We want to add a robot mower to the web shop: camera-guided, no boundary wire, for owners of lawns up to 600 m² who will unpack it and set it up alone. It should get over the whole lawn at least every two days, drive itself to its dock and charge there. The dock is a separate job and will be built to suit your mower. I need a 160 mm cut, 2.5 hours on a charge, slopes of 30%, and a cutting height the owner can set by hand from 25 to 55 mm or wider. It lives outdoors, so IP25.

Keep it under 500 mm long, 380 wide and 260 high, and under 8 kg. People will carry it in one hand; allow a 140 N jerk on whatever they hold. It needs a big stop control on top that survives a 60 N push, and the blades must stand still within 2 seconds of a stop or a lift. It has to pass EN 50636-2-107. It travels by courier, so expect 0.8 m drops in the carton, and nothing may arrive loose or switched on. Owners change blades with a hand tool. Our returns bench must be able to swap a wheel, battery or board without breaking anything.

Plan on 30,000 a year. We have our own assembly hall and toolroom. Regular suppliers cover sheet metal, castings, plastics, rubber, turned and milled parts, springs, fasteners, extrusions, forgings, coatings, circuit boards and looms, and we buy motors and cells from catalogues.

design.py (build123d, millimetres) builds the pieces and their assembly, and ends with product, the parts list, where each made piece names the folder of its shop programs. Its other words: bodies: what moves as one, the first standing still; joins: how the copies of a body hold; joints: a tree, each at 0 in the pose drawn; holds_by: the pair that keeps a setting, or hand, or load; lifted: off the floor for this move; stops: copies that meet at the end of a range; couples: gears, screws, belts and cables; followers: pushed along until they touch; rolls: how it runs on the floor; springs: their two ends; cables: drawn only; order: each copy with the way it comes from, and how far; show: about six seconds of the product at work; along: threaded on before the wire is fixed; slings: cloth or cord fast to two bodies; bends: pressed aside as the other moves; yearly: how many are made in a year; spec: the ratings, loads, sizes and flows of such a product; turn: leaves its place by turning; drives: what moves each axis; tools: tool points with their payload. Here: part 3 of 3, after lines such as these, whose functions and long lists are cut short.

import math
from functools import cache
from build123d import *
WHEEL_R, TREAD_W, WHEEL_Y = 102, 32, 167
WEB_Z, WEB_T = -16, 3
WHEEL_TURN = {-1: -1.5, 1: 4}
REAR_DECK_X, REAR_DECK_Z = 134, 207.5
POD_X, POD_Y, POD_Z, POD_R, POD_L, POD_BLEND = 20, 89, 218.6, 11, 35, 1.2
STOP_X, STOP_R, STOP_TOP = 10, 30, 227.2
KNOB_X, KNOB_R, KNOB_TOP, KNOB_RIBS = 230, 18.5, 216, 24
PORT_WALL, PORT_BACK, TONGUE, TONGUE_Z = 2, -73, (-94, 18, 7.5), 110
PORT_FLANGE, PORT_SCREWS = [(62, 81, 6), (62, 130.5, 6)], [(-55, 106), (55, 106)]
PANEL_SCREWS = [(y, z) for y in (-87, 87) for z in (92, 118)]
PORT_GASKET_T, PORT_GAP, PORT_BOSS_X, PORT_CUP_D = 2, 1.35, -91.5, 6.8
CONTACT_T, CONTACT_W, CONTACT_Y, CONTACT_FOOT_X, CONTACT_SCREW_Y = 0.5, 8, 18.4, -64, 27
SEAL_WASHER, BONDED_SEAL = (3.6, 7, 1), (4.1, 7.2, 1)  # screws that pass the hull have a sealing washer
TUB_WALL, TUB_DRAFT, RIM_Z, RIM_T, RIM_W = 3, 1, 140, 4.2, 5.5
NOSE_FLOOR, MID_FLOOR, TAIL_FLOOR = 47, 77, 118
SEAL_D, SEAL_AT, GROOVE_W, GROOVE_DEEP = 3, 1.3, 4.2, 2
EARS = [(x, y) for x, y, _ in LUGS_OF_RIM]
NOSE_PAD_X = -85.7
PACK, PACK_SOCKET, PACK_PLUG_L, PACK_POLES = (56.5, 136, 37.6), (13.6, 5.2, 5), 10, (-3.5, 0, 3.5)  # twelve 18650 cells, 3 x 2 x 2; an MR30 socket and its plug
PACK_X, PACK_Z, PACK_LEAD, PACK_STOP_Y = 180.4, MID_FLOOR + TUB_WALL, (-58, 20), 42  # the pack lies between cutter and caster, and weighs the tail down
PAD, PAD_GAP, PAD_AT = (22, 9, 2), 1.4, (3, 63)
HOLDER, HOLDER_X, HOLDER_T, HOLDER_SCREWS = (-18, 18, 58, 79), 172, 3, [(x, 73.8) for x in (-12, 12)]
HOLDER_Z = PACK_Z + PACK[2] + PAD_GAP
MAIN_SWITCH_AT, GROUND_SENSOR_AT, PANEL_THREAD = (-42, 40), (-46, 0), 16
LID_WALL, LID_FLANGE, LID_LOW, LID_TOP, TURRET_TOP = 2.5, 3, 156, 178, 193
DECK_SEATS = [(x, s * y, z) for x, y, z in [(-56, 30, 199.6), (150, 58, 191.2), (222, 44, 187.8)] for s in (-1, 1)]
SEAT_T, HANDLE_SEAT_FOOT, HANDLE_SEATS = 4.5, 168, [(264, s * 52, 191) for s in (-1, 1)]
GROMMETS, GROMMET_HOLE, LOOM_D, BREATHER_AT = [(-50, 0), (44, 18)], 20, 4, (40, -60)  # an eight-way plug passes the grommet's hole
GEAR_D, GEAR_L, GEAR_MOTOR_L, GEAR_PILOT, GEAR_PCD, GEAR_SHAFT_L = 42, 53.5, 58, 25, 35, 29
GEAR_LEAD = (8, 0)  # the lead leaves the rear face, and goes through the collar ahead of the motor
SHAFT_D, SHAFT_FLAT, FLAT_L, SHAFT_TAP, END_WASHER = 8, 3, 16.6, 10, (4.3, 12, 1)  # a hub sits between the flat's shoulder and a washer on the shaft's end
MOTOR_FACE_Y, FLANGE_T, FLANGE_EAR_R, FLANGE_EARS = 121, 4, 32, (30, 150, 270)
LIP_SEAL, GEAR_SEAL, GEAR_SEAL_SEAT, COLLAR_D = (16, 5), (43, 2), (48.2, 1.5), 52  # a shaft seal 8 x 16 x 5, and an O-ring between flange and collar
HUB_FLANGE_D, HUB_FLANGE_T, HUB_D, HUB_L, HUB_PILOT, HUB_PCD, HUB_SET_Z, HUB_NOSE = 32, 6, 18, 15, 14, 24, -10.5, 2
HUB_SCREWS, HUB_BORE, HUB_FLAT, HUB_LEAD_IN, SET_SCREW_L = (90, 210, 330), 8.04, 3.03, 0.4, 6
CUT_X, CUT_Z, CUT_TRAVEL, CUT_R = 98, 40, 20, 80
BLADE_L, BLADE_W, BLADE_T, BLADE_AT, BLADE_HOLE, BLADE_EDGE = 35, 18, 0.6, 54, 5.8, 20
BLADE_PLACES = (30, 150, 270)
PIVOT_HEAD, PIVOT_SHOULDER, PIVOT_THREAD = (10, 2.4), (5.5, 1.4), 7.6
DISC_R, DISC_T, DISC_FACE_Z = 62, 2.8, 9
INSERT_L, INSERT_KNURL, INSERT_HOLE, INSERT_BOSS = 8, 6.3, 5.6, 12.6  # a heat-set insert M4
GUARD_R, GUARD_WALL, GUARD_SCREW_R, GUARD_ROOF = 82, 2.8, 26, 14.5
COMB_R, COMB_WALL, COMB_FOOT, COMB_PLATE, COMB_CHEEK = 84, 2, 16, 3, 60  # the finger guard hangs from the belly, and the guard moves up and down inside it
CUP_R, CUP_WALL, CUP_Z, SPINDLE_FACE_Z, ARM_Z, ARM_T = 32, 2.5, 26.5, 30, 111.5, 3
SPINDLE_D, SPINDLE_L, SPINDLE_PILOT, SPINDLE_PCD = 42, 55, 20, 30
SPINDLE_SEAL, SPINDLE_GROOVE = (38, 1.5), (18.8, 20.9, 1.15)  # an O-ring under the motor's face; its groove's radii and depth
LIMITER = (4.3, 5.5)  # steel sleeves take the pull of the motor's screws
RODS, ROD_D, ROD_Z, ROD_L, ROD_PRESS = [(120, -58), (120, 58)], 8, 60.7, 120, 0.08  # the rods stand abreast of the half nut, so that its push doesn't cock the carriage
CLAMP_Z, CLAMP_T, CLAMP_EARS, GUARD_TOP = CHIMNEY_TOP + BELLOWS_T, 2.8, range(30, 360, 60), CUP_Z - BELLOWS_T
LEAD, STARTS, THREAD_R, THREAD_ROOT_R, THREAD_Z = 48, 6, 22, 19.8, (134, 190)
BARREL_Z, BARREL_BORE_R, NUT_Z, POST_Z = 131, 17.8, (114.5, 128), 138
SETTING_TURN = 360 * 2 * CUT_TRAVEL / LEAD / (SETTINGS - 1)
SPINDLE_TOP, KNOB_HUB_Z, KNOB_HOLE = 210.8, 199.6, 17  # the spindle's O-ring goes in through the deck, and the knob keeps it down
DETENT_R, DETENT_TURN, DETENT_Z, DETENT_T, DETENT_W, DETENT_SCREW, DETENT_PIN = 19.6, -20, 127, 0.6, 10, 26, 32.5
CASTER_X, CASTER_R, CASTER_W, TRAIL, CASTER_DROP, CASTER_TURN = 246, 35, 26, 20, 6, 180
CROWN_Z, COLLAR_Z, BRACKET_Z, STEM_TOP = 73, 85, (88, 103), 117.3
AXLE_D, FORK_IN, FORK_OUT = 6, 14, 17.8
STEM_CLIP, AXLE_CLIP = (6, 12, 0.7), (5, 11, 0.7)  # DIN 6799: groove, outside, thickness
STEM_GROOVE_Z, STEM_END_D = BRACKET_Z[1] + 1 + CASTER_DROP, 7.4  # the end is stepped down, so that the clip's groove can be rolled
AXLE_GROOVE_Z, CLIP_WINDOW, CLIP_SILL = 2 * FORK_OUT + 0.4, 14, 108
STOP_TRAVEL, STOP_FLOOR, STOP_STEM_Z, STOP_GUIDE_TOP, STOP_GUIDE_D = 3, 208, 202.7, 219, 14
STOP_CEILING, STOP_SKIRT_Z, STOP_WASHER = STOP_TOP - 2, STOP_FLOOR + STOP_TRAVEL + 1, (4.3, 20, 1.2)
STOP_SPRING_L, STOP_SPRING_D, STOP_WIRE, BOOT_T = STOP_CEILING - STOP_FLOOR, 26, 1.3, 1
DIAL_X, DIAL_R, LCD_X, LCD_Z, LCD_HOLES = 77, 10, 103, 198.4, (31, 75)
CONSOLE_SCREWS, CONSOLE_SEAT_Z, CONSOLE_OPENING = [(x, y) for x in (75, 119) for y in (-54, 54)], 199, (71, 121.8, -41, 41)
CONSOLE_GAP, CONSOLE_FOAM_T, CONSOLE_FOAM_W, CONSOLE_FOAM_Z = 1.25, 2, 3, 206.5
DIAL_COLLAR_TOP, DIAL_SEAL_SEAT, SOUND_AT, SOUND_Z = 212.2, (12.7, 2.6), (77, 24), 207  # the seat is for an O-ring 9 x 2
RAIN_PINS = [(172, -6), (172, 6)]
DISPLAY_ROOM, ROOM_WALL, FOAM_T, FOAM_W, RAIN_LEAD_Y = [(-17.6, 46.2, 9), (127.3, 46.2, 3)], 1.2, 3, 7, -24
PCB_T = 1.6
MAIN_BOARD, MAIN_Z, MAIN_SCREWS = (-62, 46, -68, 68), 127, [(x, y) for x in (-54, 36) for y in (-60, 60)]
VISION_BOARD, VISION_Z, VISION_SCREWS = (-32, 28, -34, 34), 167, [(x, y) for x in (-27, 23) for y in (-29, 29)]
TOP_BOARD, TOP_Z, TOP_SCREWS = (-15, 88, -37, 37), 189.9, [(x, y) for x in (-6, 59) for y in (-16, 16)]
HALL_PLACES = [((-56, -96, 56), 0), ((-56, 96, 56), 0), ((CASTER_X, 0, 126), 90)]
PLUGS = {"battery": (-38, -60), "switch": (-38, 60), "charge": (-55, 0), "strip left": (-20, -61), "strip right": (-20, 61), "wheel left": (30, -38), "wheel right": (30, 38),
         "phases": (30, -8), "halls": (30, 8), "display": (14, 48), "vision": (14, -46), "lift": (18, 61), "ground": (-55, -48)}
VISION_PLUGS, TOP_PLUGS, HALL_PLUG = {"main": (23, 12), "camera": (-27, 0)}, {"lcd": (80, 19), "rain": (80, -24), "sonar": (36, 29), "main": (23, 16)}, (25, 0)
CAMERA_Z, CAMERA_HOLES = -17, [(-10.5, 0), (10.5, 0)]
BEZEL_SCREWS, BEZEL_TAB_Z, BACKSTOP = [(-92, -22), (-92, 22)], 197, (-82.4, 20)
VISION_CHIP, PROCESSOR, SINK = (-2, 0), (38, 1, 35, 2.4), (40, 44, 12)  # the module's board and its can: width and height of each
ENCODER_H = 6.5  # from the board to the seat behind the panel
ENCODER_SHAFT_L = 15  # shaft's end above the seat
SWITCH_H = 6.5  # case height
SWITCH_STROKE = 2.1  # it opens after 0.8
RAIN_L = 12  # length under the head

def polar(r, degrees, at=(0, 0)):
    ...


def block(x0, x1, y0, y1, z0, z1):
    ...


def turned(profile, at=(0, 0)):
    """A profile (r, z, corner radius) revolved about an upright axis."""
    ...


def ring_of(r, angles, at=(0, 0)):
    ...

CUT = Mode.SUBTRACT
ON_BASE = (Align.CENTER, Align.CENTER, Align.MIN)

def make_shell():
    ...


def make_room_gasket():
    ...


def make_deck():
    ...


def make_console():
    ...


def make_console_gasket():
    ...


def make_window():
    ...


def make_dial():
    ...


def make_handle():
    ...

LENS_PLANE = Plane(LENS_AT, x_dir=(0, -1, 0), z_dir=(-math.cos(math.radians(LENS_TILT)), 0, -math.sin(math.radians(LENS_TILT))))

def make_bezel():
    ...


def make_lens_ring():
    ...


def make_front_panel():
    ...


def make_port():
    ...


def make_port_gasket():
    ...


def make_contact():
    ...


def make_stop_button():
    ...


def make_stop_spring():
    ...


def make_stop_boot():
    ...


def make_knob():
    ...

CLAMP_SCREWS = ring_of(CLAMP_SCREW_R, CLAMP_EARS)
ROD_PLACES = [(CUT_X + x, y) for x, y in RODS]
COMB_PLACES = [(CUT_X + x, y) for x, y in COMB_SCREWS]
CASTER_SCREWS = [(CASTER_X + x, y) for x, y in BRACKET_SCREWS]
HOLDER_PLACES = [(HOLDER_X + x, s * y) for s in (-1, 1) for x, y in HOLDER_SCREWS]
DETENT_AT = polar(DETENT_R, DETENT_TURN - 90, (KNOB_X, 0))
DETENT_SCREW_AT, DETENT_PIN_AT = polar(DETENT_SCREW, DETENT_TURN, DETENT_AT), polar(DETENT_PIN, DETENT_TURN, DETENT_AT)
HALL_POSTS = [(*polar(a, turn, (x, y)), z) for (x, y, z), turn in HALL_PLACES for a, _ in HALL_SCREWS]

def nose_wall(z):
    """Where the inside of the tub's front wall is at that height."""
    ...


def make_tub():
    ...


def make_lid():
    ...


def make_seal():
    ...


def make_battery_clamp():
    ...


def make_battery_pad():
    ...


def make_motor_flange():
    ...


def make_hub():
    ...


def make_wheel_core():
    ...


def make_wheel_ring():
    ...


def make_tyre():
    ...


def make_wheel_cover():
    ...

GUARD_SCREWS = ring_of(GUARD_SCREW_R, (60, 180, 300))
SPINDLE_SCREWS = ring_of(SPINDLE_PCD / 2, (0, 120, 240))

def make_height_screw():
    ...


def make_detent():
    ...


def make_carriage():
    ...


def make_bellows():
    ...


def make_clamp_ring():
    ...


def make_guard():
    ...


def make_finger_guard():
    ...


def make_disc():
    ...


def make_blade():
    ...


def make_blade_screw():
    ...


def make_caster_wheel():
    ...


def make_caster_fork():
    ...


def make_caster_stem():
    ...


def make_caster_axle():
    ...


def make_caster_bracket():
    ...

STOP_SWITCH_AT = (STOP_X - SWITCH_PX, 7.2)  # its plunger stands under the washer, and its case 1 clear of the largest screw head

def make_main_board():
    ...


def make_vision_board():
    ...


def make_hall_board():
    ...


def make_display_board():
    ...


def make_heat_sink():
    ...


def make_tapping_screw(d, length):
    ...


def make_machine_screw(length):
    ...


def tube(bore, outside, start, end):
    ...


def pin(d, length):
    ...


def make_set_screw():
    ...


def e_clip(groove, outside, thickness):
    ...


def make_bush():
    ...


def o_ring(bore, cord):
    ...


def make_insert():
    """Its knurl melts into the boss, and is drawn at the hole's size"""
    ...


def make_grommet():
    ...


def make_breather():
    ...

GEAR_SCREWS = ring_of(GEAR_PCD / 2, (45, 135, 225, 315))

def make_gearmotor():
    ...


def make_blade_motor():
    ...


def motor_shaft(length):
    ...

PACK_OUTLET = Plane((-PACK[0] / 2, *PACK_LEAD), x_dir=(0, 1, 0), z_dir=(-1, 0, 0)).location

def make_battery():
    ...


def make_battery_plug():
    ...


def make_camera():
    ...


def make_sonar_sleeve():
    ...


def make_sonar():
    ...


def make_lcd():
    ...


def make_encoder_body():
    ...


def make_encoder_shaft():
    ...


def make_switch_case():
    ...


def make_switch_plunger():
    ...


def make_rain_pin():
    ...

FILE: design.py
def make_main_switch():
    with BuildPart() as case:  # z = 0 outside the floor
        add(turned([(6.1, -1.6), (8.6, -1.6), (9.2, 0), (8, 0), (8, 14), (7, 14), (7, 22), (0, 22), (0, 5), (6.1, 5)]))
        add([block(x - 0.25, x + 0.25, -1.4, 1.4, 21, 27) for x in (-4, 4)])
    return case.part


def make_ground_sensor():
    with BuildPart() as sensor:  # z = 0 outside the floor; it looks down
        add(turned([(0, -1.5), (5.5, -1.5), (6, -2.5), (8.6, -2.5), (9.5, 0), (PANEL_THREAD / 2, 0), (PANEL_THREAD / 2, 14), (6, 14), (6, 18), (0, 18)]))
    return sensor.part


def make_main_button():
    return pin(12, 5)


def make_switch_nut():
    with BuildPart() as nut:
        with BuildSketch():
            RegularPolygon(9.5, 6, major_radius=False)
            Circle(8, mode=CUT)
        extrude(amount=3)
    return nut.part


def make_processor():
    board, thick, can, high = PROCESSOR
    with BuildPart() as module:
        Box(board, board, thick, align=ON_BASE)
        with Locations((0, 0, thick)):
            Box(can, can, high, align=ON_BASE)
    return module.part


# ---- Places
def facing(point, way, x=None):
    """A place whose z points that way."""
    return Plane(point, x_dir=x, z_dir=way).location


def at(x=0, y=0, z=0, turn=0):
    return Location((x, y, z), (0, 0, turn))


def under(x, y, z):
    return facing((x, y, z), (0, 0, -1), (1, 0, 0))


SIDES = (-1, 1)
UP, DOWN, FORE, AFT = [0, 0, 1], [0, 0, -1], [-1, 0, 0], [1, 0, 0]
DRIVES = [facing((0, s * MOTOR_FACE_Y, WHEEL_R), (0, s, 0), (-s, 0, 0)) for s in SIDES]
WHEELS = [drive * at(z=WHEEL_Y - MOTOR_FACE_Y, turn=WHEEL_TURN[s]) for s, drive in zip(SIDES, DRIVES)]
CUTTER = at(CUT_X, 0, CUT_Z)
HUBS = [*(wheel * at(z=WEB_Z - WEB_T) for wheel in WHEELS), CUTTER * facing((0, 0, DISC_FACE_Z), DOWN, FORE)]
BLADES = [CUTTER * at(*polar(BLADE_AT, a), turn=a) for a in BLADE_PLACES]
CASTER = at(CASTER_X, turn=CASTER_TURN)
AXLE = CASTER * facing((TRAIL, 0, CASTER_R), (0, 1, 0), AFT)
LENS = LENS_PLANE.location
PODS = [facing((POD_X, s * POD_Y, POD_Z), FORE) for s in SIDES]
VISION = under(0, 0, VISION_Z)
BATTERY = at(PACK_X, 0, PACK_Z)
LID_ROOF, TOP_FACE, SPINDLE_SHAFT_L = LID_TOP - LID_WALL, TOP_Z + PCB_T, SPINDLE_FACE_Z - DISC_FACE_Z + HUB_NOSE

if __name__ == "__main__":
    tapping, m4, hub_screw, bush, seal_washer = make_tapping_screw, make_machine_screw(10), make_machine_screw(8), make_bush(), tube(*SEAL_WASHER[:2], 0, SEAL_WASHER[2])
    gearmotor, gear_shaft, flange, gear_seal = make_gearmotor(), motor_shaft(GEAR_SHAFT_L), make_motor_flange(), o_ring(*GEAR_SEAL)
    hub, set_screw, core, tyre, ring, cover = make_hub(), make_set_screw(), make_wheel_core(), make_tyre(), make_wheel_ring(), make_wheel_cover()
    blade, blade_screw, insert, contact, hall_board = make_blade(), make_blade_screw(), make_insert(), make_contact(), make_hall_board()
    lip_seal, rod, rain_pin, sleeve, sonar = tube(SHAFT_D - 0.3, LIP_SEAL[0], 0, LIP_SEAL[1]), pin(ROD_D, ROD_L), make_rain_pin(), make_sonar_sleeve(), make_sonar()
    grommet, panel_nut, battery_clamp, battery_pad = make_grommet(), make_switch_nut(), make_battery_clamp(), make_battery_pad()
    end_washer, bonded_seal, limiter = tube(*END_WASHER[:2], 0, END_WASHER[2]), tube(*BONDED_SEAL[:2], 0, BONDED_SEAL[2]), tube(*LIMITER, 0, SPINDLE_FACE_Z - CUP_Z)
    assembly = Compound(children=[
        at() * make_tub(),  # Tub-1
        at() * make_lid(),  # Upper chassis-1
        at(z=RIM_Z - GROOVE_DEEP + SEAL_D / 2) * make_seal(),  # Chassis seal-1
        *[under(*p, RIM_Z - RIM_T) * tapping(3.5, 16) for p in EARS],  # Chassis screw
        *[at(*p, LID_ROOF) * grommet for p in GROMMETS],  # Split grommet
        at(*BREATHER_AT, LID_ROOF) * make_breather(),  # Breather-1
        at(z=LID_TOP) * make_room_gasket(),  # Display gasket-1
        at() * make_shell(),  # Shell-1
        at() * make_deck(),  # Deck-1
        *[under(x, y, z - SEAT_T - LID_WALL) * seal_washer for x, y, z in DECK_SEATS],  # Deck washer
        *[under(x, y, z - SEAT_T - LID_WALL - SEAL_WASHER[2]) * tapping(3.5, 16) for x, y, z in DECK_SEATS],  # Deck screw
        at() * make_handle(),  # Handle-1
        *[under(x, y, z - 3) * tapping(3.5, 13) for x, y, z in HANDLE_SEATS],  # Handle screw
        at() * make_front_panel(),  # Front panel-1
        *[facing((nose_wall(z - 3), y, z), AFT) * seal_washer for y, z in PANEL_SCREWS],  # Panel washer
        *[facing((nose_wall(z - 3) + SEAL_WASHER[2], y, z), AFT) * tapping(3.5, 16) for y, z in PANEL_SCREWS],  # Panel screw
        at() * make_port(),  # Port-1
        facing((NOSE_PAD_X - (PORT_GAP + PORT_GASKET_T) / 2, 0, 0), AFT, (0, 1, 0)) * make_port_gasket(),  # Port gasket-1
        *[facing((PORT_BOSS_X - PORT_WALL, y, z), FORE) * tapping(2.9, 9.5) for y, z in PORT_SCREWS],  # Port screw
        *[facing((CONTACT_FOOT_X, s * CONTACT_Y, TONGUE_Z), AFT, (0, s, 0)) * contact for s in SIDES],  # Charging contact
        *[facing((CONTACT_FOOT_X + CONTACT_T, s * CONTACT_SCREW_Y, TONGUE_Z), AFT) * tapping(2.9, 6.5) for s in SIDES],  # Contact screw
        at() * make_bezel(),  # Camera bezel-1
        *[under(*p, BEZEL_TAB_Z) * tapping(2.9, 9.5) for p in BEZEL_SCREWS],  # Bezel screw
        LENS * make_lens_ring(),  # Lens ring-1
        LENS * make_camera(),  # Camera-1
        *[LENS * under(*p, CAMERA_Z - PCB_T) * tapping(2.2, 9.5) for p in CAMERA_HOLES],  # Camera screw
        *[place * sleeve for place in PODS],  # Sensor sleeve
        *[place * sonar for place in PODS],  # Ultrasonic sensor
        *[at(*p, REAR_DECK_Z) * rain_pin for p in RAIN_PINS],  # Rain pin
        at(STOP_X) * make_stop_button(),  # Stop button-1
        at(STOP_X, 0, STOP_FLOOR) * make_stop_spring(),  # Stop spring-1
        at(STOP_X) * make_stop_boot(),  # Stop boot-1
        under(STOP_X, 0, STOP_STEM_Z) * tube(*STOP_WASHER[:2], 0, STOP_WASHER[2]),  # Stop washer-1
        under(STOP_X, 0, STOP_STEM_Z - STOP_WASHER[2]) * tapping(3.5, 13),  # Stop screw-1
        at(*STOP_SWITCH_AT, TOP_FACE) * make_switch_case(),  # Stop switch-1
        at(*STOP_SWITCH_AT, TOP_FACE) * make_switch_plunger(),  # Stop plunger-1
        at(z=CONSOLE_FOAM_Z) * make_console_gasket(),  # Console gasket-1
        at() * make_console(),  # Console-1
        *[under(*p, CONSOLE_SEAT_Z - 2) * tapping(2.9, 9.5) for p in CONSOLE_SCREWS],  # Console screw
        under(*SOUND_AT, SOUND_Z) * tube(0, 10, 0, 0.3),  # Sound membrane-1
        at(DIAL_X, 0, DIAL_COLLAR_TOP - DIAL_SEAL_SEAT[1] + 1) * o_ring(9, 2),  # Dial seal-1
        at(LCD_X, 0, LCD_Z + 8) * make_window(),  # Display window-1
        at(LCD_X, 0, LCD_Z) * make_lcd(),  # LCD-1
        *[under(LCD_X + a * LCD_HOLES[0] / 2, b * LCD_HOLES[1] / 2, LCD_Z - PCB_T) * tapping(2.2, 9.5) for a in SIDES for b in SIDES],  # LCD screw
        at(z=TOP_Z) * make_display_board(),  # Display board-1
        *[under(*p, TOP_Z) * tapping(2.9, 9.5) for p in TOP_SCREWS],  # Display board screw
        at(DIAL_X, 0, TOP_FACE + ENCODER_H) * make_encoder_body(),  # Encoder-1
        at(DIAL_X, 0, TOP_FACE + ENCODER_H) * make_encoder_shaft(),  # Encoder shaft-1
        at(DIAL_X, 0, TOP_FACE + ENCODER_H + ENCODER_SHAFT_L, 90) * make_dial(),  # Menu dial-1
        at(z=MAIN_Z) * make_main_board(),  # Main board-1
        *[at(*p, MAIN_Z + PCB_T) * tapping(2.9, 9.5) for p in MAIN_SCREWS],  # Main board screw
        VISION * make_vision_board(),  # Vision board-1
        *[VISION * at(*p, PCB_T) * tapping(2.9, 9.5) for p in VISION_SCREWS],  # Vision board screw
        VISION * at(*VISION_CHIP, PCB_T) * make_processor(),  # Vision processor-1
        VISION * at(*VISION_CHIP, PCB_T + PROCESSOR[1] + PROCESSOR[3]) * make_heat_sink(),  # Heat sink-1
        *[at(*p, turn) * hall_board for p, turn in HALL_PLACES],  # Hall board
        *[at(x, y, z + PCB_T) * tapping(2.2, 6.5) for x, y, z in HALL_POSTS],  # Hall board screw
        at(*MAIN_SWITCH_AT, MID_FLOOR) * make_main_switch(),  # Main switch-1
        at(*MAIN_SWITCH_AT, MID_FLOOR - 1) * make_main_button(),  # Main switch button-1
        at(*MAIN_SWITCH_AT, MID_FLOOR + TUB_WALL) * panel_nut,  # Main switch nut-1
        at(*GROUND_SENSOR_AT, MID_FLOOR) * make_ground_sensor(),  # Ground sensor-1
        at(*GROUND_SENSOR_AT, MID_FLOOR + TUB_WALL) * panel_nut,  # Ground sensor nut-1
        BATTERY * make_battery(),  # Battery-1
        BATTERY * PACK_OUTLET * make_battery_plug(),  # Battery plug-1
        *[at(HOLDER_X + PAD_AT[0], s * PAD_AT[1], HOLDER_Z - (PAD_GAP + PAD[2]) / 2) * battery_pad for s in SIDES],  # Battery pad
        *[at(HOLDER_X, 0, HOLDER_Z, turn) * battery_clamp for turn in (180, 0)],  # Battery clamp
        *[at(*p, HOLDER_Z + HOLDER_T) * tapping(3.5, 13) for p in HOLDER_PLACES],  # Battery clamp screw
        *[place * gearmotor for place in DRIVES],  # Gearmotor
        *[place * at(z=MOTOR_FACE_Y - WHEEL_Y) * gear_shaft for place in WHEELS],  # Gearmotor shaft
        *[place * flange for place in DRIVES],  # Motor flange
        *[place * at(z=-GEAR_SEAL_SEAT[1] / 2) * gear_seal for place in DRIVES],  # Gearmotor seal
        *[place * at(z=FLANGE_T + 1) * lip_seal for place in DRIVES],  # Lip seal
        *[place * at(*p, FLANGE_T) * bonded_seal for place in DRIVES for p in GEAR_SCREWS],  # Gearmotor washer
        *[place * at(*p, FLANGE_T + BONDED_SEAL[2]) * m4 for place in DRIVES for p in GEAR_SCREWS],  # Gearmotor screw
        *[place * at(*p, FLANGE_T) * tapping(3.5, 13) for place in DRIVES for p in ring_of(FLANGE_EAR_R, FLANGE_EARS)],  # Flange screw
        *[place * hub for place in HUBS],  # Hub
        *[place * facing((SHAFT_FLAT + SET_SCREW_L, 0, HUB_SET_Z), AFT) * set_screw for place in HUBS],  # Set screw
        *[place * at(z=HUB_NOSE) * end_washer for place in HUBS],  # End washer
        *[place * at(z=HUB_NOSE + END_WASHER[2]) * hub_screw for place in HUBS],  # End screw
        *[place * at(*p, t) * hub_screw for place, t in zip(HUBS, (WEB_T, WEB_T, DISC_T)) for p in ring_of(HUB_PCD / 2, HUB_SCREWS)],  # Hub screw
        *[place * core for place in WHEELS],  # Wheel core
        *[place * tyre for place in WHEELS],  # Tyre
        *[place * ring for place in WHEELS],  # Wheel ring
        *[place * cover for place in WHEELS],  # Wheel cover
        *[at(*p, ROD_Z) * rod for p in ROD_PLACES],  # Guide rod
        CUTTER * make_carriage(),  # Carriage-1

        CUTTER * at(z=SPINDLE_FACE_Z - SPINDLE_GROOVE[2] + SPINDLE_SEAL[1] / 2) * o_ring(*SPINDLE_SEAL),  # Blade motor seal-1
        CUTTER * under(0, 0, SPINDLE_FACE_Z) * make_blade_motor(),  # Blade motor-1
        HUBS[2] * at(z=DISC_FACE_Z - SPINDLE_FACE_Z) * motor_shaft(SPINDLE_SHAFT_L),  # Blade motor shaft-1
        *[CUTTER * at(*p, CUP_Z) * limiter for p in SPINDLE_SCREWS],  # Blade motor sleeve
        *[CUTTER * under(*p, CUP_Z) * m4 for p in SPINDLE_SCREWS],  # Blade motor screw
        CUTTER * make_bellows(),  # Bellows-1
        at(CUT_X, 0, CLAMP_Z) * make_clamp_ring(),  # Bellows ring-1
        *[at(CUT_X + x, y, CLAMP_Z + CLAMP_T) * tapping(2.9, 9.5) for x, y in CLAMP_SCREWS],  # Bellows screw
        at(CUT_X) * make_finger_guard(),  # Finger guard-1
        *[under(*p, MID_FLOOR - COMB_PLATE) * tapping(3.5, 13) for p in COMB_PLACES],  # Finger guard screw
        CUTTER * make_guard(),  # Guard-1
        *[CUTTER * under(*p, GUARD_TOP - GUARD_WALL) * tapping(3.5, 13) for p in GUARD_SCREWS],  # Guard screw
        CUTTER * make_disc(),  # Blade disc-1
        *[place * under(0, 0, PIVOT_SHOULDER[1]) * insert for place in BLADES],  # Disc insert
        *[place * blade for place in BLADES],  # Blade
        *[place * blade_screw for place in BLADES],  # Blade screw
        at(KNOB_X) * make_height_screw(),  # Height screw-1
        at(KNOB_X, 0, KNOB_HUB_Z - 1.4) * o_ring(12, 2),  # Spindle seal-1
        at(KNOB_X) * make_knob(),  # Height knob-1
        at(KNOB_X, 0, SPINDLE_TOP + 2) * tapping(3.5, 13),  # Knob screw-1
        at(*DETENT_AT, DETENT_Z, DETENT_TURN) * make_detent(),  # Detent spring-1
        at(*DETENT_SCREW_AT, DETENT_Z + DETENT_T) * tapping(2.9, 6.5),  # Detent screw-1
        at(CASTER_X) * make_caster_bracket(),  # Caster bracket-1
        *[under(*p, TAIL_FLOOR - 3) * tapping(3.5, 13) for p in CASTER_SCREWS],  # Caster screw
        *[place * bush for place in (at(CASTER_X, 0, BRACKET_Z[1]), under(CASTER_X, 0, BRACKET_Z[0]))],  # Caster bush
        CASTER * make_caster_stem(),  # Caster stem-1
        CASTER * at(z=STEM_GROOVE_Z) * e_clip(*STEM_CLIP),  # Stem clip-1
        CASTER * at(z=STEM_TOP - 3) * tube(0, 5, 0, 3),  # Lift magnet-1
        CASTER * make_caster_fork(),  # Caster fork-1
        AXLE * make_caster_wheel(),  # Caster wheel-1
        AXLE * at(z=-FORK_OUT - 0.05) * make_caster_axle(),  # Caster axle-1
        AXLE * at(z=AXLE_GROOVE_Z - FORK_OUT - 0.05) * e_clip(*AXLE_CLIP),  # Axle clip-1
    ])


def made(folder, material, finish, **more):
    return {"folder": folder, "material": material, "finish": finish, **more}


def unit(name, material, finish, grams, **more):
    return {"bought": name, "material": material, "finish": finish, "grams": grams, **more}


def screws(size, *names):
    return {name: {"bought": size, "material": "stainless steel 304", "finish": "stainless steel"} for name in names}


def thread_at(p, d, pitch, start, end, male=False):
    return {"male": male, "d": d, "pitch": pitch, "from": [*p, start], "to": [*p, end]}


def copies(name, *numbers):
    """Copies of a piece: all up to one number, or from the first number to the second."""
    return [f"{name}-{k}" for k in range(numbers[0] if len(numbers) > 1 else 1, numbers[-1] + 1)]


def put(names, way=None, travel=30, **more):
    return {"put": [names] if isinstance(names, str) else names, **({"from": way, "travel": travel} if way else {}), **more}


def group(name, *steps):
    return {"group": name, "steps": list(steps)}


def spot(place, *point):
    return list((place * Location(point or (0, 0, 0))).position)


def way_of(place, *way):
    return [a - b for a, b in zip(spot(place, *way), spot(place))]


def loom(d, finish, *points):
    """A cable through points (x, y, z, direction), on the chassis unless a body is named first."""
    return {"d": d, "finish": finish, "through": [[p[0], list(p[1:4]), list(p[4])] if isinstance(p[0], str) else ["chassis", list(p[:3]), list(p[3])] for p in points]}


def wires(count, d, pitch, *points):
    """Single cores side by side, a pitch (x, y) apart."""
    lanes = [k - (count - 1) / 2 for k in range(count)]
    return [loom(d, colour, *((x + k * pitch[0], y + k * pitch[1], z, way) for x, y, z, way in points)) for k, colour in zip(lanes, CORES)]


def wheel_loom(s, plug, *points):
    """From the gearmotor's rear face, between the two motors, and round the main board's edge."""
    start = spot(DRIVES[SIDES.index(s)], *GEAR_LEAD, -GEAR_L - GEAR_MOTOR_L)
    return loom(4, RUBBER, (*start, (0, -s, 0)), *points, (55, s * 27, 132, UP), (43, s * 33, 145, FORE), (*PLUGS[plug], MAIN_FACE, DOWN))


def service_loop(s, plug):
    """Spare length, so that the top can be lifted and unplugged."""
    return (12, s * 26, 144, FORE), (-15, s * 27, 146, FORE), (-32, s * 42, 152, (0, s, 0.3)), (-15, s * 58, 158, AFT), (5, s * 52, 152, (1, -0.5 * s, -0.7)), (*PLUGS[plug], MAIN_FACE, DOWN)


def drive_steps(k, s):
    out, inward = [0, s, 0], [0, -s, 0]
    return [group(f"drive {k}", put(f"Motor flange-{k}"), put(f"Lip seal-{k}", out), put([f"Gearmotor-{k}", f"Gearmotor shaft-{k}"], inward, 40),
                  *(put(copies(name, 4 * k - 3, 4 * k), out) for name in ("Gearmotor washer", "Gearmotor screw")), put(f"Gearmotor seal-{k}", inward, 120)),
            put(f"@drive {k}", out, 125), put(copies("Flange screw", 3 * k - 2, 3 * k), out)]


def wheel_steps(k, s):
    out = [0, s, 0]
    return [put(f"Hub-{k}", out), put(f"End washer-{k}", out), put(f"End screw-{k}", out), put(f"Set screw-{k}", way_of(HUBS[k - 1], 1, 0, 0), 12),
            group(f"wheel {k}", put(f"Wheel core-{k}"), put(f"Tyre-{k}", in_place="poured")),  # injected round the core
            put(f"@wheel {k}", out, 40), put(copies("Hub screw", 3 * k - 2, 3 * k), out), put(f"Wheel ring-{k}", out), put(f"Wheel cover-{k}", out)]


ORANGE, GRAPHITE, BLACK, RUBBER = "#e8762a plastic", "#4c4c4f plastic", "#262628 plastic", "black rubber"
GEARMOTOR = "brushless planetary gear motor 42 mm, 24 V, 125:1, 38 rpm, 3.9 N m, 2.1 A, with driver and pulse output, shaft end tapped M4"
BLADE_MOTOR = "brushless motor 42 mm, 24 V, 50 W, 2900 rpm, with Hall sensors, winding thermistor and sealed ball bearings, shaft end tapped M4"
ENCODER, STOP_SWITCH = "rotary encoder 11 mm, 20 detents, 20 pulses, shaft 15, push switch", "sealed long-stroke changeover switch 13.3 x 6.5 x 5.3, stroke 2.1, 2 A 12 V, IP67, PCB"
SONAR = "sealed ultrasonic transducer 14 mm, 58 kHz, bonded in its damping sleeve"
MAIN_SWITCH = "sealed latching push switch 16 mm, 10 A 36 V, IP67, with its panel seal"
MAIN_FACE, LENS_BACK = MAIN_Z + PCB_T, way_of(LENS, 0, 0, -1)

# Rails: 21.6 V (25.2 V full) from the pack through its 10 A fuse, its plug and the main switch, 9.3 A at the peak.  The plug's third pole carries the pack's thermistor.
#   Charging: the dock's 25.2 V, 2 A charger, through the port's contacts, a fuse, two MOSFETs back to back and a shunt; the controller closes them only from 0 to 45 C, and opens them when the current dies away.
#   Drive rail: 21.6 V behind a MOSFET whose gate line runs through the stop switch's closed throw, so the stop button cuts all three motors; the controller drops that line on lift or tilt.
#   The switch's open throw tells the controller on a wire of its own, test pulses prove the line, and the rail stays off after a stop until the dial is pushed.
#   A 26 V suppressor diode on the drive rail takes what the wheel motors generate when the mower is pushed.
#   12 V, 20 mA: the blade bridge's gate drivers, ahead of the drive rail, so that they still brake after a stop.
#   5 V, 2 A from a step-down converter that the controller shuts down on a flat pack: display board, the blade motor's Hall sensors and, behind a switch, the vision board with the camera.
#   The switched pack and the dock each feed that converter through a diode, so the controller runs on the dock however flat the pack is.
#   3.3 V, 0.3 A: controller, accelerometer and gyro, strip, lift and ground sensors.
# Wheel gearmotors: drivers built in and limited to 3 A; six-wire looms (supply, return, speed, direction, pulse, brake).  A shunt in each return senses a collision, and a wheel that hangs free.
# Blade motor: three-phase bridge, 2.3 A rated; a comparator on each leg's shunt chops it at 3 A, in driving and in braking, and the winding's thermistor cuts the current back from 80 C.
#   Phases and sensors run in two looms with a loop for the lift.
# Stop switch, dial, LCD, buzzer, ultrasonic heads (100 V pings from transformers) and rain pins: display board, with all its sockets underneath, and one eight-wire loom through a split grommet.
# Camera: vision board, through the other grommet.
# Strip sensors, the caster's lift sensor, and the ground sensor that finds a lifted nose: three-wire looms to the main board.  At the boards every loom ends in a keyed JST housing, which is not drawn
CORES, ROOM_Y, ROOM_X, FOAM_TOP = ["red rubber", RUBBER, "yellow rubber", "white rubber"], DISPLAY_ROOM[0][1], DISPLAY_ROOM[1][0], LID_TOP + FOAM_T
SOCKET_Z, SOCKET_L = TOP_Z - 2.5, 7
CABLES = [
    *(loom(d, colour, *((*spot(BATTERY * PACK_OUTLET, k, 0, z), FORE) for z in (PACK_SOCKET[2], PACK_PLUG_L + 2)), (112, k - 72, 106, (-1, -0.4, 0.3)), (55, k - 86, 128, (-1, 0, 0.2)), (-12, k - 92, 134, FORE),
           (PLUGS["battery"][0] + k, -74, 146, (0, 1, 0)), (PLUGS["battery"][0] + k, PLUGS["battery"][1], MAIN_FACE, DOWN)) for k, d, colour in zip(PACK_POLES, (2.2, 2.2, 1.2), CORES)),
    *(loom(2.2, "red rubber", (MAIN_SWITCH_AT[0] + 4 * s, MAIN_SWITCH_AT[1], MID_FLOOR + 26, UP), (x, 58, 118, (0, 1, 0.1)), (x, 77, 132, UP), (x, 68, 143, (0, -1, 0)), (x, PLUGS["switch"][1], MAIN_FACE, DOWN))
      for s in SIDES for x in [PLUGS["switch"][0] + 2 * s]),
    *(loom(1.8, colour, (-63, s * 31, TONGUE_Z, (0, s, 0)), (-67, s * 41, 122, UP), (-66, s * 29, 140, (0.2, -s, 0)), (-57, s * 12, 141, (0.2, -s, 0)), (PLUGS["charge"][0], s * 2, MAIN_FACE, DOWN)) for s, colour in zip(SIDES, CORES)),
    wheel_loom(-1, "wheel left", (21, 3, 102, AFT), (38, -9, 115, (1, -1, 0.8))),
    wheel_loom(1, "wheel right", (4, -2, 109, (1, 0, 0.5)), (36, 10, 118, (1, 0.6, 0.2))),
    *(loom(d, colour, ("carriage", CUT_X + 8, 3 * s, CUT_Z + SPINDLE_FACE_Z + SPINDLE_L, (-1, 0, 1)), ("carriage", CUT_X - 33, 3 * s, CUT_Z + 98, (-1, 0, 0.8)),
           (44, 4.5 * s, 158, FORE), (*PLUGS[plug], MAIN_FACE + 9, DOWN), (*PLUGS[plug], MAIN_FACE, DOWN))
      for s, plug, d, colour in zip(SIDES, ("phases", "halls"), (4, 3), ("blue rubber", "grey rubber"))),
    *(wire for s, plug in zip(SIDES, ("strip left", "strip right"))
      for wire in wires(3, 1.2, (1.2, 1.2), (-31, s * 96, 57.6, UP), (-30, s * 96, 100, UP), (-24, s * 78, 130, (0.2, -0.4 * s, 1)), (-21, s * 69, 139, (0, -s, 0)), (*PLUGS[plug], MAIN_FACE, DOWN))),
    *wires(3, 1.2, (1.2, 1.2), (CASTER_X, 25, 127.6, UP), (243, 40, 140, (-0.3, 1, 0)), (233, 62, 130, (-1, 1, -0.4)), (216, 72, 126, (-1, 0.3, 0)), (165, 82, 130, (-1, 0.1, 0)), (110, 84, 128, FORE),
           (50, 76, 138, (-1, -0.3, 0.2)), (28, 66, 141, (-1, -0.5, 0)), (*PLUGS["lift"], MAIN_FACE, DOWN)),
    *wires(3, 1.2, (1.2, 1.2), (*GROUND_SENSOR_AT, MID_FLOOR + 18, UP), (-46, -24, 112, (-0.2, -1, 0.2)), (-59, -49, 119, (-1, -0.4, 0.3)), (-69, -50, 130, UP), (-62, -49, 140, AFT), (*PLUGS["ground"], MAIN_FACE, DOWN)),
    loom(LOOM_D, "grey rubber", (TOP_PLUGS["main"][0] + SOCKET_L, TOP_PLUGS["main"][1], SOCKET_Z, AFT), (*GROMMETS[1], LID_TOP - 1, DOWN), (*GROMMETS[1], LID_ROOF - 9, DOWN), *service_loop(1, "display")),
    loom(3.5, "grey rubber", (*spot(VISION, *VISION_PLUGS["main"], PCB_T), DOWN), *service_loop(-1, "vision")),
    loom(LOOM_D, RUBBER, (*spot(LENS, 0, -6, CAMERA_Z - 5), LENS_BACK), (-63, 0, 192.5, AFT), (*GROMMETS[0], LID_TOP + 2, DOWN), (*GROMMETS[0], 155, DOWN), (-38.5, 0, 143, AFT), (*spot(VISION, *VISION_PLUGS["camera"], PCB_T), UP)),
    *(wire for s in SIDES for x, y in [TOP_PLUGS["sonar"]]
      for wire in wires(2, 1, (1.2, 0), (POD_X + 9.5, s * POD_Y, POD_Z - 1, AFT), (x + 4, s * 88, 208, (0, -0.5 * s, -1)), (x + 2, s * 72, 203, (0, -s, 0)), (x, s * 58, 202.5, (0, -s, 0)), (x, s * (ROOM_Y + 5), 192, DOWN),
                        (x, s * ROOM_Y, FOAM_TOP + 0.6, (0, -s, 0)), (x, s * (y + SOCKET_L - 2), SOCKET_Z, (0, -s, 0)))),
    *wires(4, 1, (0, 2), (LCD_X + 14, TOP_PLUGS["lcd"][1], LCD_Z - PCB_T, DOWN), (LCD_X + 6, TOP_PLUGS["lcd"][1], 184, FORE), (TOP_PLUGS["lcd"][0] + SOCKET_L, TOP_PLUGS["lcd"][1], SOCKET_Z, FORE)),
    *(loom(1, RUBBER, (x, y, REAR_DECK_Z - RAIN_L + 0.6, FORE), (140, lane, 195.5, (-1, -0.2, 0)), (ROOM_X + 5.5, lane, 188, DOWN), (ROOM_X, lane, FOAM_TOP + 0.6, FORE), (106, lane, 184, (-1, 0, 0.2)),
           (TOP_PLUGS["rain"][0] + SOCKET_L, TOP_PLUGS["rain"][1] + y / 6, SOCKET_Z, FORE)) for x, y in RAIN_PINS for lane in [RAIN_LEAD_Y + y / 10]),
]

product = {
    "name": "Camera-guided robot lawn mower",
    "yearly": 30000,
    "pieces": {
        "Shell": made("shell", "ASA", GRAPHITE),
        "Deck": made("deck", "ASA", ORANGE),
        "Console": made("console", "ASA", BLACK),
        "Console gasket": made("console_gasket", "foam", "black foam"),
        "Display window": made("display_window", "PC", "clear"),
        "Menu dial": made("menu_dial", "ASA", BLACK),
        "Handle": made("handle", "ASA", "#38383a plastic"),
        "Front panel": made("front_panel", "ASA", "#6c6c70 plastic"),
        "Port": made("port", "PC-ABS V0", "#161618 plastic"),
        "Port gasket": made("port_gasket", "foam", "black foam"),
        "Charging contact": made("charging_contact", "phosphor bronze", "nickel"),
        "Camera bezel": made("camera_bezel", "ASA", GRAPHITE),
        "Lens ring": made("lens_ring", "ASA", "#e6e6e6 plastic"),
        "Stop button": made("stop_button", "ASA", "#b8302c plastic"),
        "Stop spring": made("stop_spring", "stainless steel 304", "stainless steel"),
        "Stop boot": made("stop_boot", "silicone", RUBBER),
        "Height knob": made("height_knob", "ASA", ORANGE),
        "Tub": made("tub", "PP-GF30", BLACK),
        "Upper chassis": made("upper_chassis", "PC-ABS", BLACK),
        "Display gasket": made("display_gasket", "foam", "black foam"),
        "Battery clamp": made("battery_clamp", "PP-GF30", BLACK),
        "Battery pad": made("battery_pad", "foam", "black foam"),
        "Motor flange": made("motor_flange", "PA6-GF30", BLACK),
        "Hub": made("hub", "aluminium 6061-T6", "aluminium", threads=[*(thread_at(p, 4, 0.7, 0, -HUB_FLANGE_T) for p in ring_of(HUB_PCD / 2, HUB_SCREWS)),
                                                                     {"male": False, "d": 5, "pitch": 0.8, "from": [HUB_D / 2, 0, HUB_SET_Z], "to": [HUB_FLAT, 0, HUB_SET_Z]}]),
        "Wheel core": made("wheel_core", "PP-GF30", BLACK),
        "Wheel ring": made("wheel_ring", "ASA", ORANGE),
        "Tyre": made("tyre", "TPE", "#303032 rubber"),  # 85 Shore A, a grade that bonds to PP
        "Wheel cover": made("wheel_cover", "ASA", "#c2c2c6 plastic"),
        "Carriage": made("carriage", "PP-GF30", BLACK),
        "Bellows": made("bellows", "rubber EPDM", RUBBER),
        "Bellows ring": made("bellows_ring", "PP-GF30", BLACK),
        "Guard": made("guard", "PP-GF30", BLACK),
        "Finger guard": made("finger_guard", "PP-GF30", BLACK),
        "Blade disc": made("blade_disc", "PA6-GF30", BLACK),
        "Blade": made("blade", "stainless steel 420", "stainless steel"),
        "Blade screw": made("blade_screw", "bolt steel 23MnB4", "zinc steel", threads=[thread_at((0, 0), 4, 0.7, PIVOT_SHOULDER[1] + 0.9, PIVOT_SHOULDER[1] + PIVOT_THREAD, True)]),
        "Height screw": made("height_screw", "acetal (POM)", "white plastic"),
        "Detent spring": made("detent_spring", "stainless spring steel 301", "stainless steel", flexible=True),
        "Caster bracket": made("caster_bracket", "PA6-GF30", BLACK),
        "Caster fork": made("caster_fork", "PA6-GF30", BLACK),
        "Caster wheel": made("caster_wheel", "PA6", BLACK),
        "Caster stem": made("caster_stem", "stainless steel 304", "stainless steel"),
        "Caster axle": made("caster_axle", "stainless steel 304", "stainless steel"),
        "Main board": made("main_board", "FR4", "green"),
        "Vision board": made("vision_board", "FR4", "green"),
        "Display board": made("display_board", "FR4", "green"),
        "Hall board": made("hall_board", "FR4", "green"),
        "Heat sink": made("heat_sink", "aluminium 6063-T6", "aluminium"),
        "Gearmotor": unit(GEARMOTOR, "steel", "steel", 704, threads=[thread_at(p, 4, 0.7, 0, -8) for p in GEAR_SCREWS]),
        "Gearmotor shaft": unit(GEARMOTOR, "stainless steel 420", "steel", 16, threads=[thread_at((0, 0), 4, 0.7, GEAR_SHAFT_L, GEAR_SHAFT_L - SHAFT_TAP)]),
        "Blade motor": unit(BLADE_MOTOR, "steel", "zinc steel", 330, threads=[thread_at(p, 4, 0.7, 0, -8) for p in SPINDLE_SCREWS]),
        "Blade motor shaft": unit(BLADE_MOTOR, "stainless steel 420", "steel", 14, threads=[thread_at((0, 0), 4, 0.7, SPINDLE_SHAFT_L, SPINDLE_SHAFT_L - SHAFT_TAP)]),
        "Battery": unit("lithium-ion battery pack 6S2P 18650, 21.6 V 4 Ah, with protection board, thermistor and 10 A fuse", "lithium-ion cells in shrink sleeve", "blue plastic", 620),
        "Battery plug": unit("keyed three-pole plug MR30, 15 A", "pa6", "yellow plastic", 1.5),
        "Camera": unit("potted HDR USB camera module 1080p with M12 lens and lead, IP67, 3.3 V 0.5 W", "glass and plastic", "#18181a plastic", 8),
        "Vision processor": unit("solder-down system on module 38 x 38 under a can: quad-core vision processor, DRAM, eMMC, crystal, power manager and reset; 5 V, 2.5 W", "epoxy board and tinplate", "nickel", 7),
        "Ultrasonic sensor": unit(SONAR, "aluminium", "#58585c paint", 3),
        "Sensor sleeve": unit(SONAR, "silicone", RUBBER, 0.4),
        "LCD": unit("character LCD module 1602, 16 x 2, 80 x 36, 3.3 V, two-wire bus", "glass and epoxy board", "#3c5a50 plastic", 33),
        "Encoder": unit(ENCODER, "zinc steel", "zinc steel", 4.5),
        "Encoder shaft": unit(ENCODER, "aluminium", "aluminium", 1.05),
        "Stop switch": unit(STOP_SWITCH, "pbt", "black plastic", 0.7),
        "Stop plunger": unit(STOP_SWITCH, "pbt", "red plastic", 0.01),
        "Main switch": unit(MAIN_SWITCH, "pbt", "black plastic", 9, threads=[thread_at((0, 0), PANEL_THREAD, 1, 0, 14, True)]),
        "Main switch button": unit(MAIN_SWITCH, "pbt", "red plastic", 1),
        "Ground sensor": unit("sealed optical distance sensor M16 x 1, 20 to 300 mm, 3.3 V, analogue output, IP67, with its panel seal", "pbt", "black plastic", 6, threads=[thread_at((0, 0), PANEL_THREAD, 1, 0, 14, True)]),
        **dict.fromkeys(("Main switch nut", "Ground sensor nut"), unit("panel nut M16 x 1, 19 across flats", "brass", "nickel", 3, threads=[thread_at((0, 0), PANEL_THREAD, 1, 0, 3)])),
        "Chassis seal": unit("closed-cell silicone sponge cord 3 mm, joined to a ring", "foam", "grey foam", 4),
        "Split grommet": unit("split sealing grommet for a 20 mm hole, 2.5 mm panel and 4 mm cable, IP65", "TPE", RUBBER, 2.5),
        "Breather": unit("snap-in membrane vent 12 mm, IP67", "TPE", "grey plastic", 1.5),
        "Lip seal": unit("rotary shaft seal 8 x 16 x 5, NBR", "rubber NBR", RUBBER, 1.5),
        "Spindle seal": {"bought": "ORING 12x2", "material": "rubber EPDM"},
        "Gearmotor seal": {"bought": "ORING 43x2", "material": "rubber NBR"},
        "Blade motor seal": {"bought": "ORING 38x1.5", "material": "rubber NBR"},
        "Dial seal": {"bought": "ORING 9x2", "material": "silicone"},
        "Sound membrane": unit("self-adhesive acoustic vent 10 mm, water-repellent polyester", "PET", "black plastic", 0.02),
        **dict.fromkeys(("Deck washer", "Panel washer"), unit("sealing washer M3.5, 3.6 x 7 x 1, nylon", "pa6", "white plastic", 0.03)),
        "Gearmotor washer": unit("bonded seal M4, 4.1 x 7.2 x 1, nitrile lip", "stainless steel 304", "stainless steel", 0.2),
        "End washer": unit("large washer ISO7093 M4, 12 x 1, stainless", "stainless steel 304", "stainless steel", 0.8),
        "Blade motor sleeve": unit("compression limiter M4, 4.3 x 5.5 x 3.5, stainless", "stainless steel 304", "stainless steel", 0.25),
        "Caster bush": unit("flanged plain bush 8 x 10 x 7.5, flange 15, plastic", "filled pa6 with solid lubricant", "dark grey plastic", 0.45),
        "Guide rod": {"bought": f"ISO2338 {ROD_D}x{ROD_L}"},
        "Rain pin": unit("grooved pin 3 x 12, round head, stainless, ISO 8746", "stainless steel 316", "stainless steel", 0.84),
        "Disc insert": unit(f"knurled heat-set insert M4 x {INSERT_L}, {INSERT_KNURL} over the knurl, for a {INSERT_HOLE} hole", "brass", "brass", 1, threads=[thread_at((0, 0), 4, 0.7, 0, -INSERT_L)]),
        "Lift magnet": {"bought": "MAGNET 5x3"},
        "Stop washer": unit("penny washer M4, 20 x 1.2, stainless", "stainless steel 304", "stainless steel", 2.8),
        **screws("DIN6799 6", "Stem clip"),
        **screws("DIN6799 5", "Axle clip"),
        # Set screws, M4 screws and blade screws come with a locking patch
        **screws(f"ISO4026 M5x{SET_SCREW_L}", "Set screw"),
        **screws("ISO7045 M4x10", "Gearmotor screw", "Blade motor screw"),
        **screws("ISO7045 M4x8", "Hub screw", "End screw"),
        **screws("TAPPING 3.5x16", "Chassis screw", "Deck screw", "Panel screw"),
        **screws("TAPPING 3.5x13", "Handle screw", "Flange screw", "Guard screw", "Finger guard screw", "Knob screw", "Caster screw", "Stop screw", "Battery clamp screw"),
        **screws("TAPPING 2.9x9.5", "Port screw", "Bezel screw", "Console screw", "Display board screw", "Main board screw", "Vision board screw", "Bellows screw"),
        **screws("TAPPING 2.9x6.5", "Contact screw", "Detent screw"),
        **screws("TAPPING 2.2x6.5", "Hall board screw"),
        **screws("TAPPING 2.2x9.5", "Camera screw", "LCD screw"),
    },
    "bodies": {
        "chassis": ["Tub-1"],
        **{f"{name} wheel": [*(f"{piece}-{k}" for piece in ("Gearmotor shaft", "Hub", "Set screw", "End washer", "End screw", "Wheel core", "Tyre", "Wheel ring", "Wheel cover")), *copies("Hub screw", 3 * k - 2, 3 * k)] for k, name in ((1, "left"), (2, "right"))},
        "carriage": ["Carriage-1", "Bellows-1", "Blade motor-1", "Blade motor seal-1", "Guard-1", *copies("Blade motor sleeve", 3), *copies("Blade motor screw", 3), *copies("Guard screw", 3)],
        "disc": ["Blade motor shaft-1", "Hub-3", "Set screw-3", "End washer-3", "End screw-3", "Blade disc-1", *copies("Hub screw", 7, 9), *copies("Disc insert", 3), *copies("Blade screw", 3)],
        **{f"blade {k}": [f"Blade-{k}"] for k in (1, 2, 3)},
        "knob": ["Height screw-1", "Height knob-1", "Knob screw-1"],
        "caster": ["Caster stem-1", "Caster fork-1", "Caster axle-1", "Stem clip-1", "Axle clip-1", "Lift magnet-1"],
        "caster wheel": ["Caster wheel-1"],
        "stop button": ["Stop button-1", "Stop boot-1", "Stop washer-1", "Stop screw-1"],
        "stop plunger": ["Stop plunger-1"],
        "dial": ["Encoder shaft-1", "Menu dial-1"],
        "main button": ["Main switch button-1"],
    },
    "joins": [
        *([f"Tyre-{k}", f"Wheel core-{k}", "overmould"] for k in (1, 2)),
        *([f"Wheel cover-{k}", f"Wheel core-{k}", "snap"] for k in (1, 2)),
        *([f"Lip seal-{k}", f"Motor flange-{k}", "press"] for k in (1, 2)),
        *([f"Rain pin-{k}", "Deck-1", "press"] for k in (1, 2)),
        *([f"Sensor sleeve-{k}", "Deck-1", "snap"] for k in (1, 2)),
        *([f"Charging contact-{k}", "Port-1", "glue"] for k in (1, 2)),  # silicone seals them in their slots
        *([f"Split grommet-{k}", "Upper chassis-1", "snap"] for k in (1, 2)),
        *([f"Guide rod-{k}", "Tub-1", "press"] for k in (1, 2)),
        *([f"Battery pad-{k}", "Battery-1", "glue"] for k in (1, 2)),
        *([name, "Carriage-1", "press"] for name in copies("Blade motor sleeve", 3)),
        ["Breather-1", "Upper chassis-1", "snap"], ["Stop boot-1", "Stop button-1", "press"], ["Battery plug-1", "Battery-1", "press"],
        *([name, "Caster bracket-1", "press"] for name in copies("Caster bush", 2)),  # the stem's collar and clip keep them in
        *([name, "Blade disc-1", "press"] for name in copies("Disc insert", 3)),  # knurled inserts, melted in with a hot tip
        ["Console gasket-1", "Deck-1", "glue"], ["Sound membrane-1", "Console-1", "glue"],
        ["Caster stem-1", "Caster fork-1", "press"], ["Lift magnet-1", "Caster stem-1", "glue"], ["Stem clip-1", "Caster stem-1", "snap"], ["Axle clip-1", "Caster axle-1", "snap"],
        ["Lens ring-1", "Camera bezel-1", "glue"], ["Display window-1", "Console-1", "glue"], ["Display gasket-1", "Upper chassis-1", "glue"],
        ["Heat sink-1", "Vision processor-1", "glue"],
        ["Vision processor-1", "Vision board-1", "solder"], ["Encoder-1", "Display board-1", "solder"], ["Stop switch-1", "Display board-1", "solder"], ["Menu dial-1", "Encoder shaft-1", "press"],
    ],
    "joints": [
        *({"name": f"{name} wheel", "type": "hinge", "on": "chassis", "moves": f"{name} wheel", "at": [0, s * MOTOR_FACE_Y, WHEEL_R], "axis": [0, -1, 0]} for s, name in zip(SIDES, ("left", "right"))),
        {"name": "height knob", "type": "hinge", "on": "chassis", "moves": "knob", "at": [KNOB_X, 0, POST_Z], "axis": DOWN, "range": [-2 * SETTING_TURN, 2 * SETTING_TURN], "holds_by": ["Detent spring-1", "Height screw-1"]},
        {"name": "cutting height", "type": "slide", "on": "chassis", "moves": "carriage", "at": [ROD_PLACES[0][0], 0, CUT_Z + ARM_Z], "axis": UP, "range": [-CUT_TRAVEL, CUT_TRAVEL]},
        {"name": "blade disc", "type": "hinge", "on": "carriage", "moves": "disc", "at": [CUT_X, 0, CUT_Z + SPINDLE_FACE_Z], "axis": UP},
        *({"name": f"blade {k}", "type": "hinge", "on": "disc", "moves": f"blade {k}", "at": spot(place), "axis": UP} for k, place in enumerate(BLADES, 1)),
        {"name": "caster", "type": "turn-slide", "on": "chassis", "moves": "caster", "at": [CASTER_X, 0, BRACKET_Z[0]], "axis": DOWN, "range": {"slide": [0, CASTER_DROP], "turn": [-180, 180]}, "lifted": True, "holds_by": "load"},
        {"name": "caster roll", "type": "hinge", "on": "caster", "moves": "caster wheel", "at": spot(AXLE), "axis": [0, -1, 0]},
        {"name": "stop button", "type": "slide", "on": "chassis", "moves": "stop button", "at": [STOP_X, 0, STOP_FLOOR], "axis": DOWN, "range": [0, STOP_TRAVEL]},
        {"name": "stop plunger", "type": "slide", "on": "chassis", "moves": "stop plunger", "at": [STOP_X, STOP_SWITCH_AT[1], TOP_FACE + SWITCH_H], "axis": DOWN, "range": [0, SWITCH_STROKE]},
        {"name": "menu dial", "type": "hinge", "on": "chassis", "moves": "dial", "at": [DIAL_X, 0, TOP_FACE + 10], "axis": UP},  # it also pushes in by 0.5 to confirm
        {"name": "main switch", "type": "slide", "on": "chassis", "moves": "main button", "at": [*MAIN_SWITCH_AT, MID_FLOOR], "axis": UP, "range": [0, 1], "holds_by": ["Main switch-1", "Main switch button-1"]},
    ],
    "stops": [
        {"joint": "cutting height", "at": -CUT_TRAVEL, "between": ["Carriage-1", "Tub-1"]},
        {"joint": "cutting height", "at": CUT_TRAVEL, "between": ["Carriage-1", "Upper chassis-1"]},
        {"joint": "caster.slide", "at": 0, "between": ["Caster stem-1", "Caster bush-2"]},
        {"joint": "caster.slide", "at": CASTER_DROP, "between": ["Stem clip-1", "Caster bush-1"]},
        {"joint": "stop button", "at": 0, "between": ["Stop washer-1", "Deck-1"]},
        {"joint": "stop button", "at": STOP_TRAVEL, "between": ["Stop button-1", "Deck-1"]},
    ],
    "couples": [{"follows": "cutting height", "drive": "height knob", "ratio": LEAD / 360, "starts": STARTS, "between": ["Carriage-1", "Height screw-1"]}],
    "followers": [{"joint": "stop plunger", "between": ["Stop plunger-1", "Stop washer-1"], "toward": -1}],
    "springs": [{"copy": "Stop spring-1", "from": ["chassis", [STOP_X, 0, STOP_FLOOR]], "to": ["stop button", [STOP_X, 0, STOP_FLOOR + STOP_SPRING_L]]}],
    "bends": [["Detent spring-1", "Height screw-1"]],
    "slings": [["Bellows-1", "chassis", "carriage"], ["Stop boot-1", "chassis", "stop button"]],  # rubber bellows, fast at both ends; they fold but carry nothing
    "rolls": {"along": FORE, "wheels": [["left wheel", "Tyre-1"], ["right wheel", "Tyre-2"], ["caster roll", "Caster wheel-1"]]},
    "drives": [
        *({"joint": f"{name} wheel", "by": [f"Gearmotor-{k}", f"Gearmotor shaft-{k}"], "rated": 3.9, "peak": 7, "speed": 200} for k, name in ((1, "left"), (2, "right"))),
        {"joint": "blade disc", "by": ["Blade motor-1", "Blade motor shaft-1"], "rated": 0.16, "peak": 0.2, "speed": 15600},
    ],
    "tools": [{"on": "Blade disc-1", "at": [CUT_X, 0, CUT_Z], "payload_kg": 0}],
    "cables": CABLES,
    "order": [
        put("Tub-1"),
        group("port", put("Port-1"), put(copies("Charging contact", 2), AFT), put(copies("Contact screw", 2), AFT), put("Port gasket-1", AFT)),
        put("@port", FORE), put(copies("Port screw", 2), FORE), put("Front panel-1", FORE), put(copies("Panel washer", 4), AFT, 10), put(copies("Panel screw", 4), AFT, 18),
        put(["Main switch-1", "Main switch button-1"], DOWN), put("Main switch nut-1", UP), put("Ground sensor-1", DOWN), put("Ground sensor nut-1", UP),
        put(copies("Hall board", 3), UP, 100), put(copies("Hall board screw", 6), UP),
        *drive_steps(1, -1), *drive_steps(2, 1),
        put("Bellows-1", UP, 80), put("Bellows ring-1", UP), put(copies("Bellows screw", len(CLAMP_EARS)), UP), put(copies("Guide rod", 2), UP, 90), put("Detent spring-1", UP), put("Detent screw-1", UP),
        put("Battery-1", UP, 70), put(copies("Battery pad", 2), UP), put(copies("Battery clamp", 2), UP), put(copies("Battery clamp screw", 4), UP),
        group("cutter", put("Carriage-1"), put(copies("Blade motor sleeve", 3), DOWN), put("Blade motor seal-1", UP, 90), put(["Blade motor-1", "Blade motor shaft-1"], UP, 110),
              put(copies("Blade motor screw", 3), DOWN), put("Hub-3", DOWN), put("End washer-3", DOWN), put("End screw-3", DOWN), put("Set screw-3", FORE, 12)),
        put("@cutter", UP, 150), put("Height screw-1", UP, 50, lead=LEAD, at=[KNOB_X, 0, POST_Z]),
        put("Main board-1", UP), put(copies("Main board screw", 4), UP), put("Battery plug-1", FORE, 12), put("Chassis seal-1", UP),
        group("camera", put("Camera bezel-1"), put("Lens ring-1", LENS_BACK), put("Camera-1", LENS_BACK), put(copies("Camera screw", 2), LENS_BACK, 12)),
        group("console", put("Console-1"), put("Display window-1", DOWN), put("Sound membrane-1", DOWN), put("LCD-1", DOWN), put(copies("LCD screw", 4), DOWN)),
        group("display", put("Display board-1"), put(["Encoder-1", "Encoder shaft-1"], UP), put(["Stop switch-1", "Stop plunger-1"], UP)),
        group("deck", put("Deck-1"), *(put([f"Sensor sleeve-{k}", f"Ultrasonic sensor-{k}"], FORE, 14) for k in (1, 2)), put(copies("Rain pin", 2), UP), put("@camera", DOWN, 70), put(copies("Bezel screw", 2), DOWN),
              put("Stop spring-1", UP), group("button", put("Stop button-1"), put("Stop boot-1", DOWN)), put("@button", UP), put("Stop washer-1", DOWN), put("Stop screw-1", DOWN),
              put("Console gasket-1", UP), put("@console", UP), put(copies("Console screw", 4), DOWN), put("@display", DOWN), put(copies("Display board screw", 4), DOWN), put("Dial seal-1", UP), put("Menu dial-1", UP)),
        group("vision", put("Vision board-1"), put("Vision processor-1", DOWN), put("Heat sink-1", DOWN)),
        group("upper chassis", put("Upper chassis-1"), put("Breather-1", UP), put("Display gasket-1", UP), put("@vision", DOWN, 50), put(copies("Vision board screw", 4), DOWN)),
        group("top", put("Shell-1"), put("Handle-1", UP), put(copies("Handle screw", 2), DOWN), put("@deck", UP, 80), put("@upper chassis", DOWN, 180), put(copies("Deck washer", 6), DOWN), put(copies("Deck screw", 6), DOWN),
              put(copies("Split grommet", 2), DOWN)),  # the looms have gone through with their plugs on
        put("@top", UP, 190), put(copies("Chassis screw", 10), DOWN), put("Spindle seal-1", UP), put("Height knob-1", UP), put("Knob screw-1", UP),
        group("caster", put("Caster fork-1"), put("Caster stem-1", UP), put("Lift magnet-1", UP), put("Caster wheel-1", DOWN, 50), put("Caster axle-1", way_of(AXLE, 0, 0, -1), 45), put("Axle clip-1", way_of(AXLE, -1, 0, 0), 15),
              group("bracket", put("Caster bracket-1"), put("Caster bush-1", UP), put("Caster bush-2", DOWN)), put("@bracket", UP, 40), put("Stem clip-1", way_of(CASTER, -1, 0, 0), 15)),
        put("@caster", DOWN, 100), put(copies("Caster screw", 4), DOWN),
        *wheel_steps(1, -1), *wheel_steps(2, 1),
        put("Finger guard-1", DOWN, 70), put(copies("Finger guard screw", 4), DOWN, 70),
        put("Guard-1", DOWN, 50), put(copies("Guard screw", 3), DOWN),
        group("disc", put("Blade disc-1"), put(copies("Disc insert", 3), DOWN)), put("@disc", DOWN), put(copies("Hub screw", 7, 9), DOWN), put(copies("Blade", 3), DOWN), put(copies("Blade screw", 3), DOWN),
    ],
    "show": [
        {"move": {"roll": -150}, "seconds": 1},
        {"move": {"height knob": 2 * SETTING_TURN, "menu dial": 120}, "seconds": 0.8},
        {"move": {"height knob": -SETTING_TURN, "caster.turn": 180, "blade disc": 360}, "seconds": 1.2},
        {"move": {"roll": 500, "blade disc": 3600}, "seconds": 2.6, "steady": True},
        {"move": {"stop button": STOP_TRAVEL}, "seconds": 0.4},
    ],
    "spec": {
        "grams": 7000,
        "size": [442, 334, 229], "volts": 21.6, "watts": 30, "run_hours": 2.5, "ip": 25,
        "work": [{"drive": "height knob", "by": "hand", "out": "cutting height", "travel": 2 * CUT_TRAVEL, "newtons": 10}],
        "loads": [{"on": "Handle-1", "newtons": 140, "way": UP}, {"joint": "left wheel", "newton_metres": 3.9}, {"joint": "stop button", "newtons": 60}],
    },
}
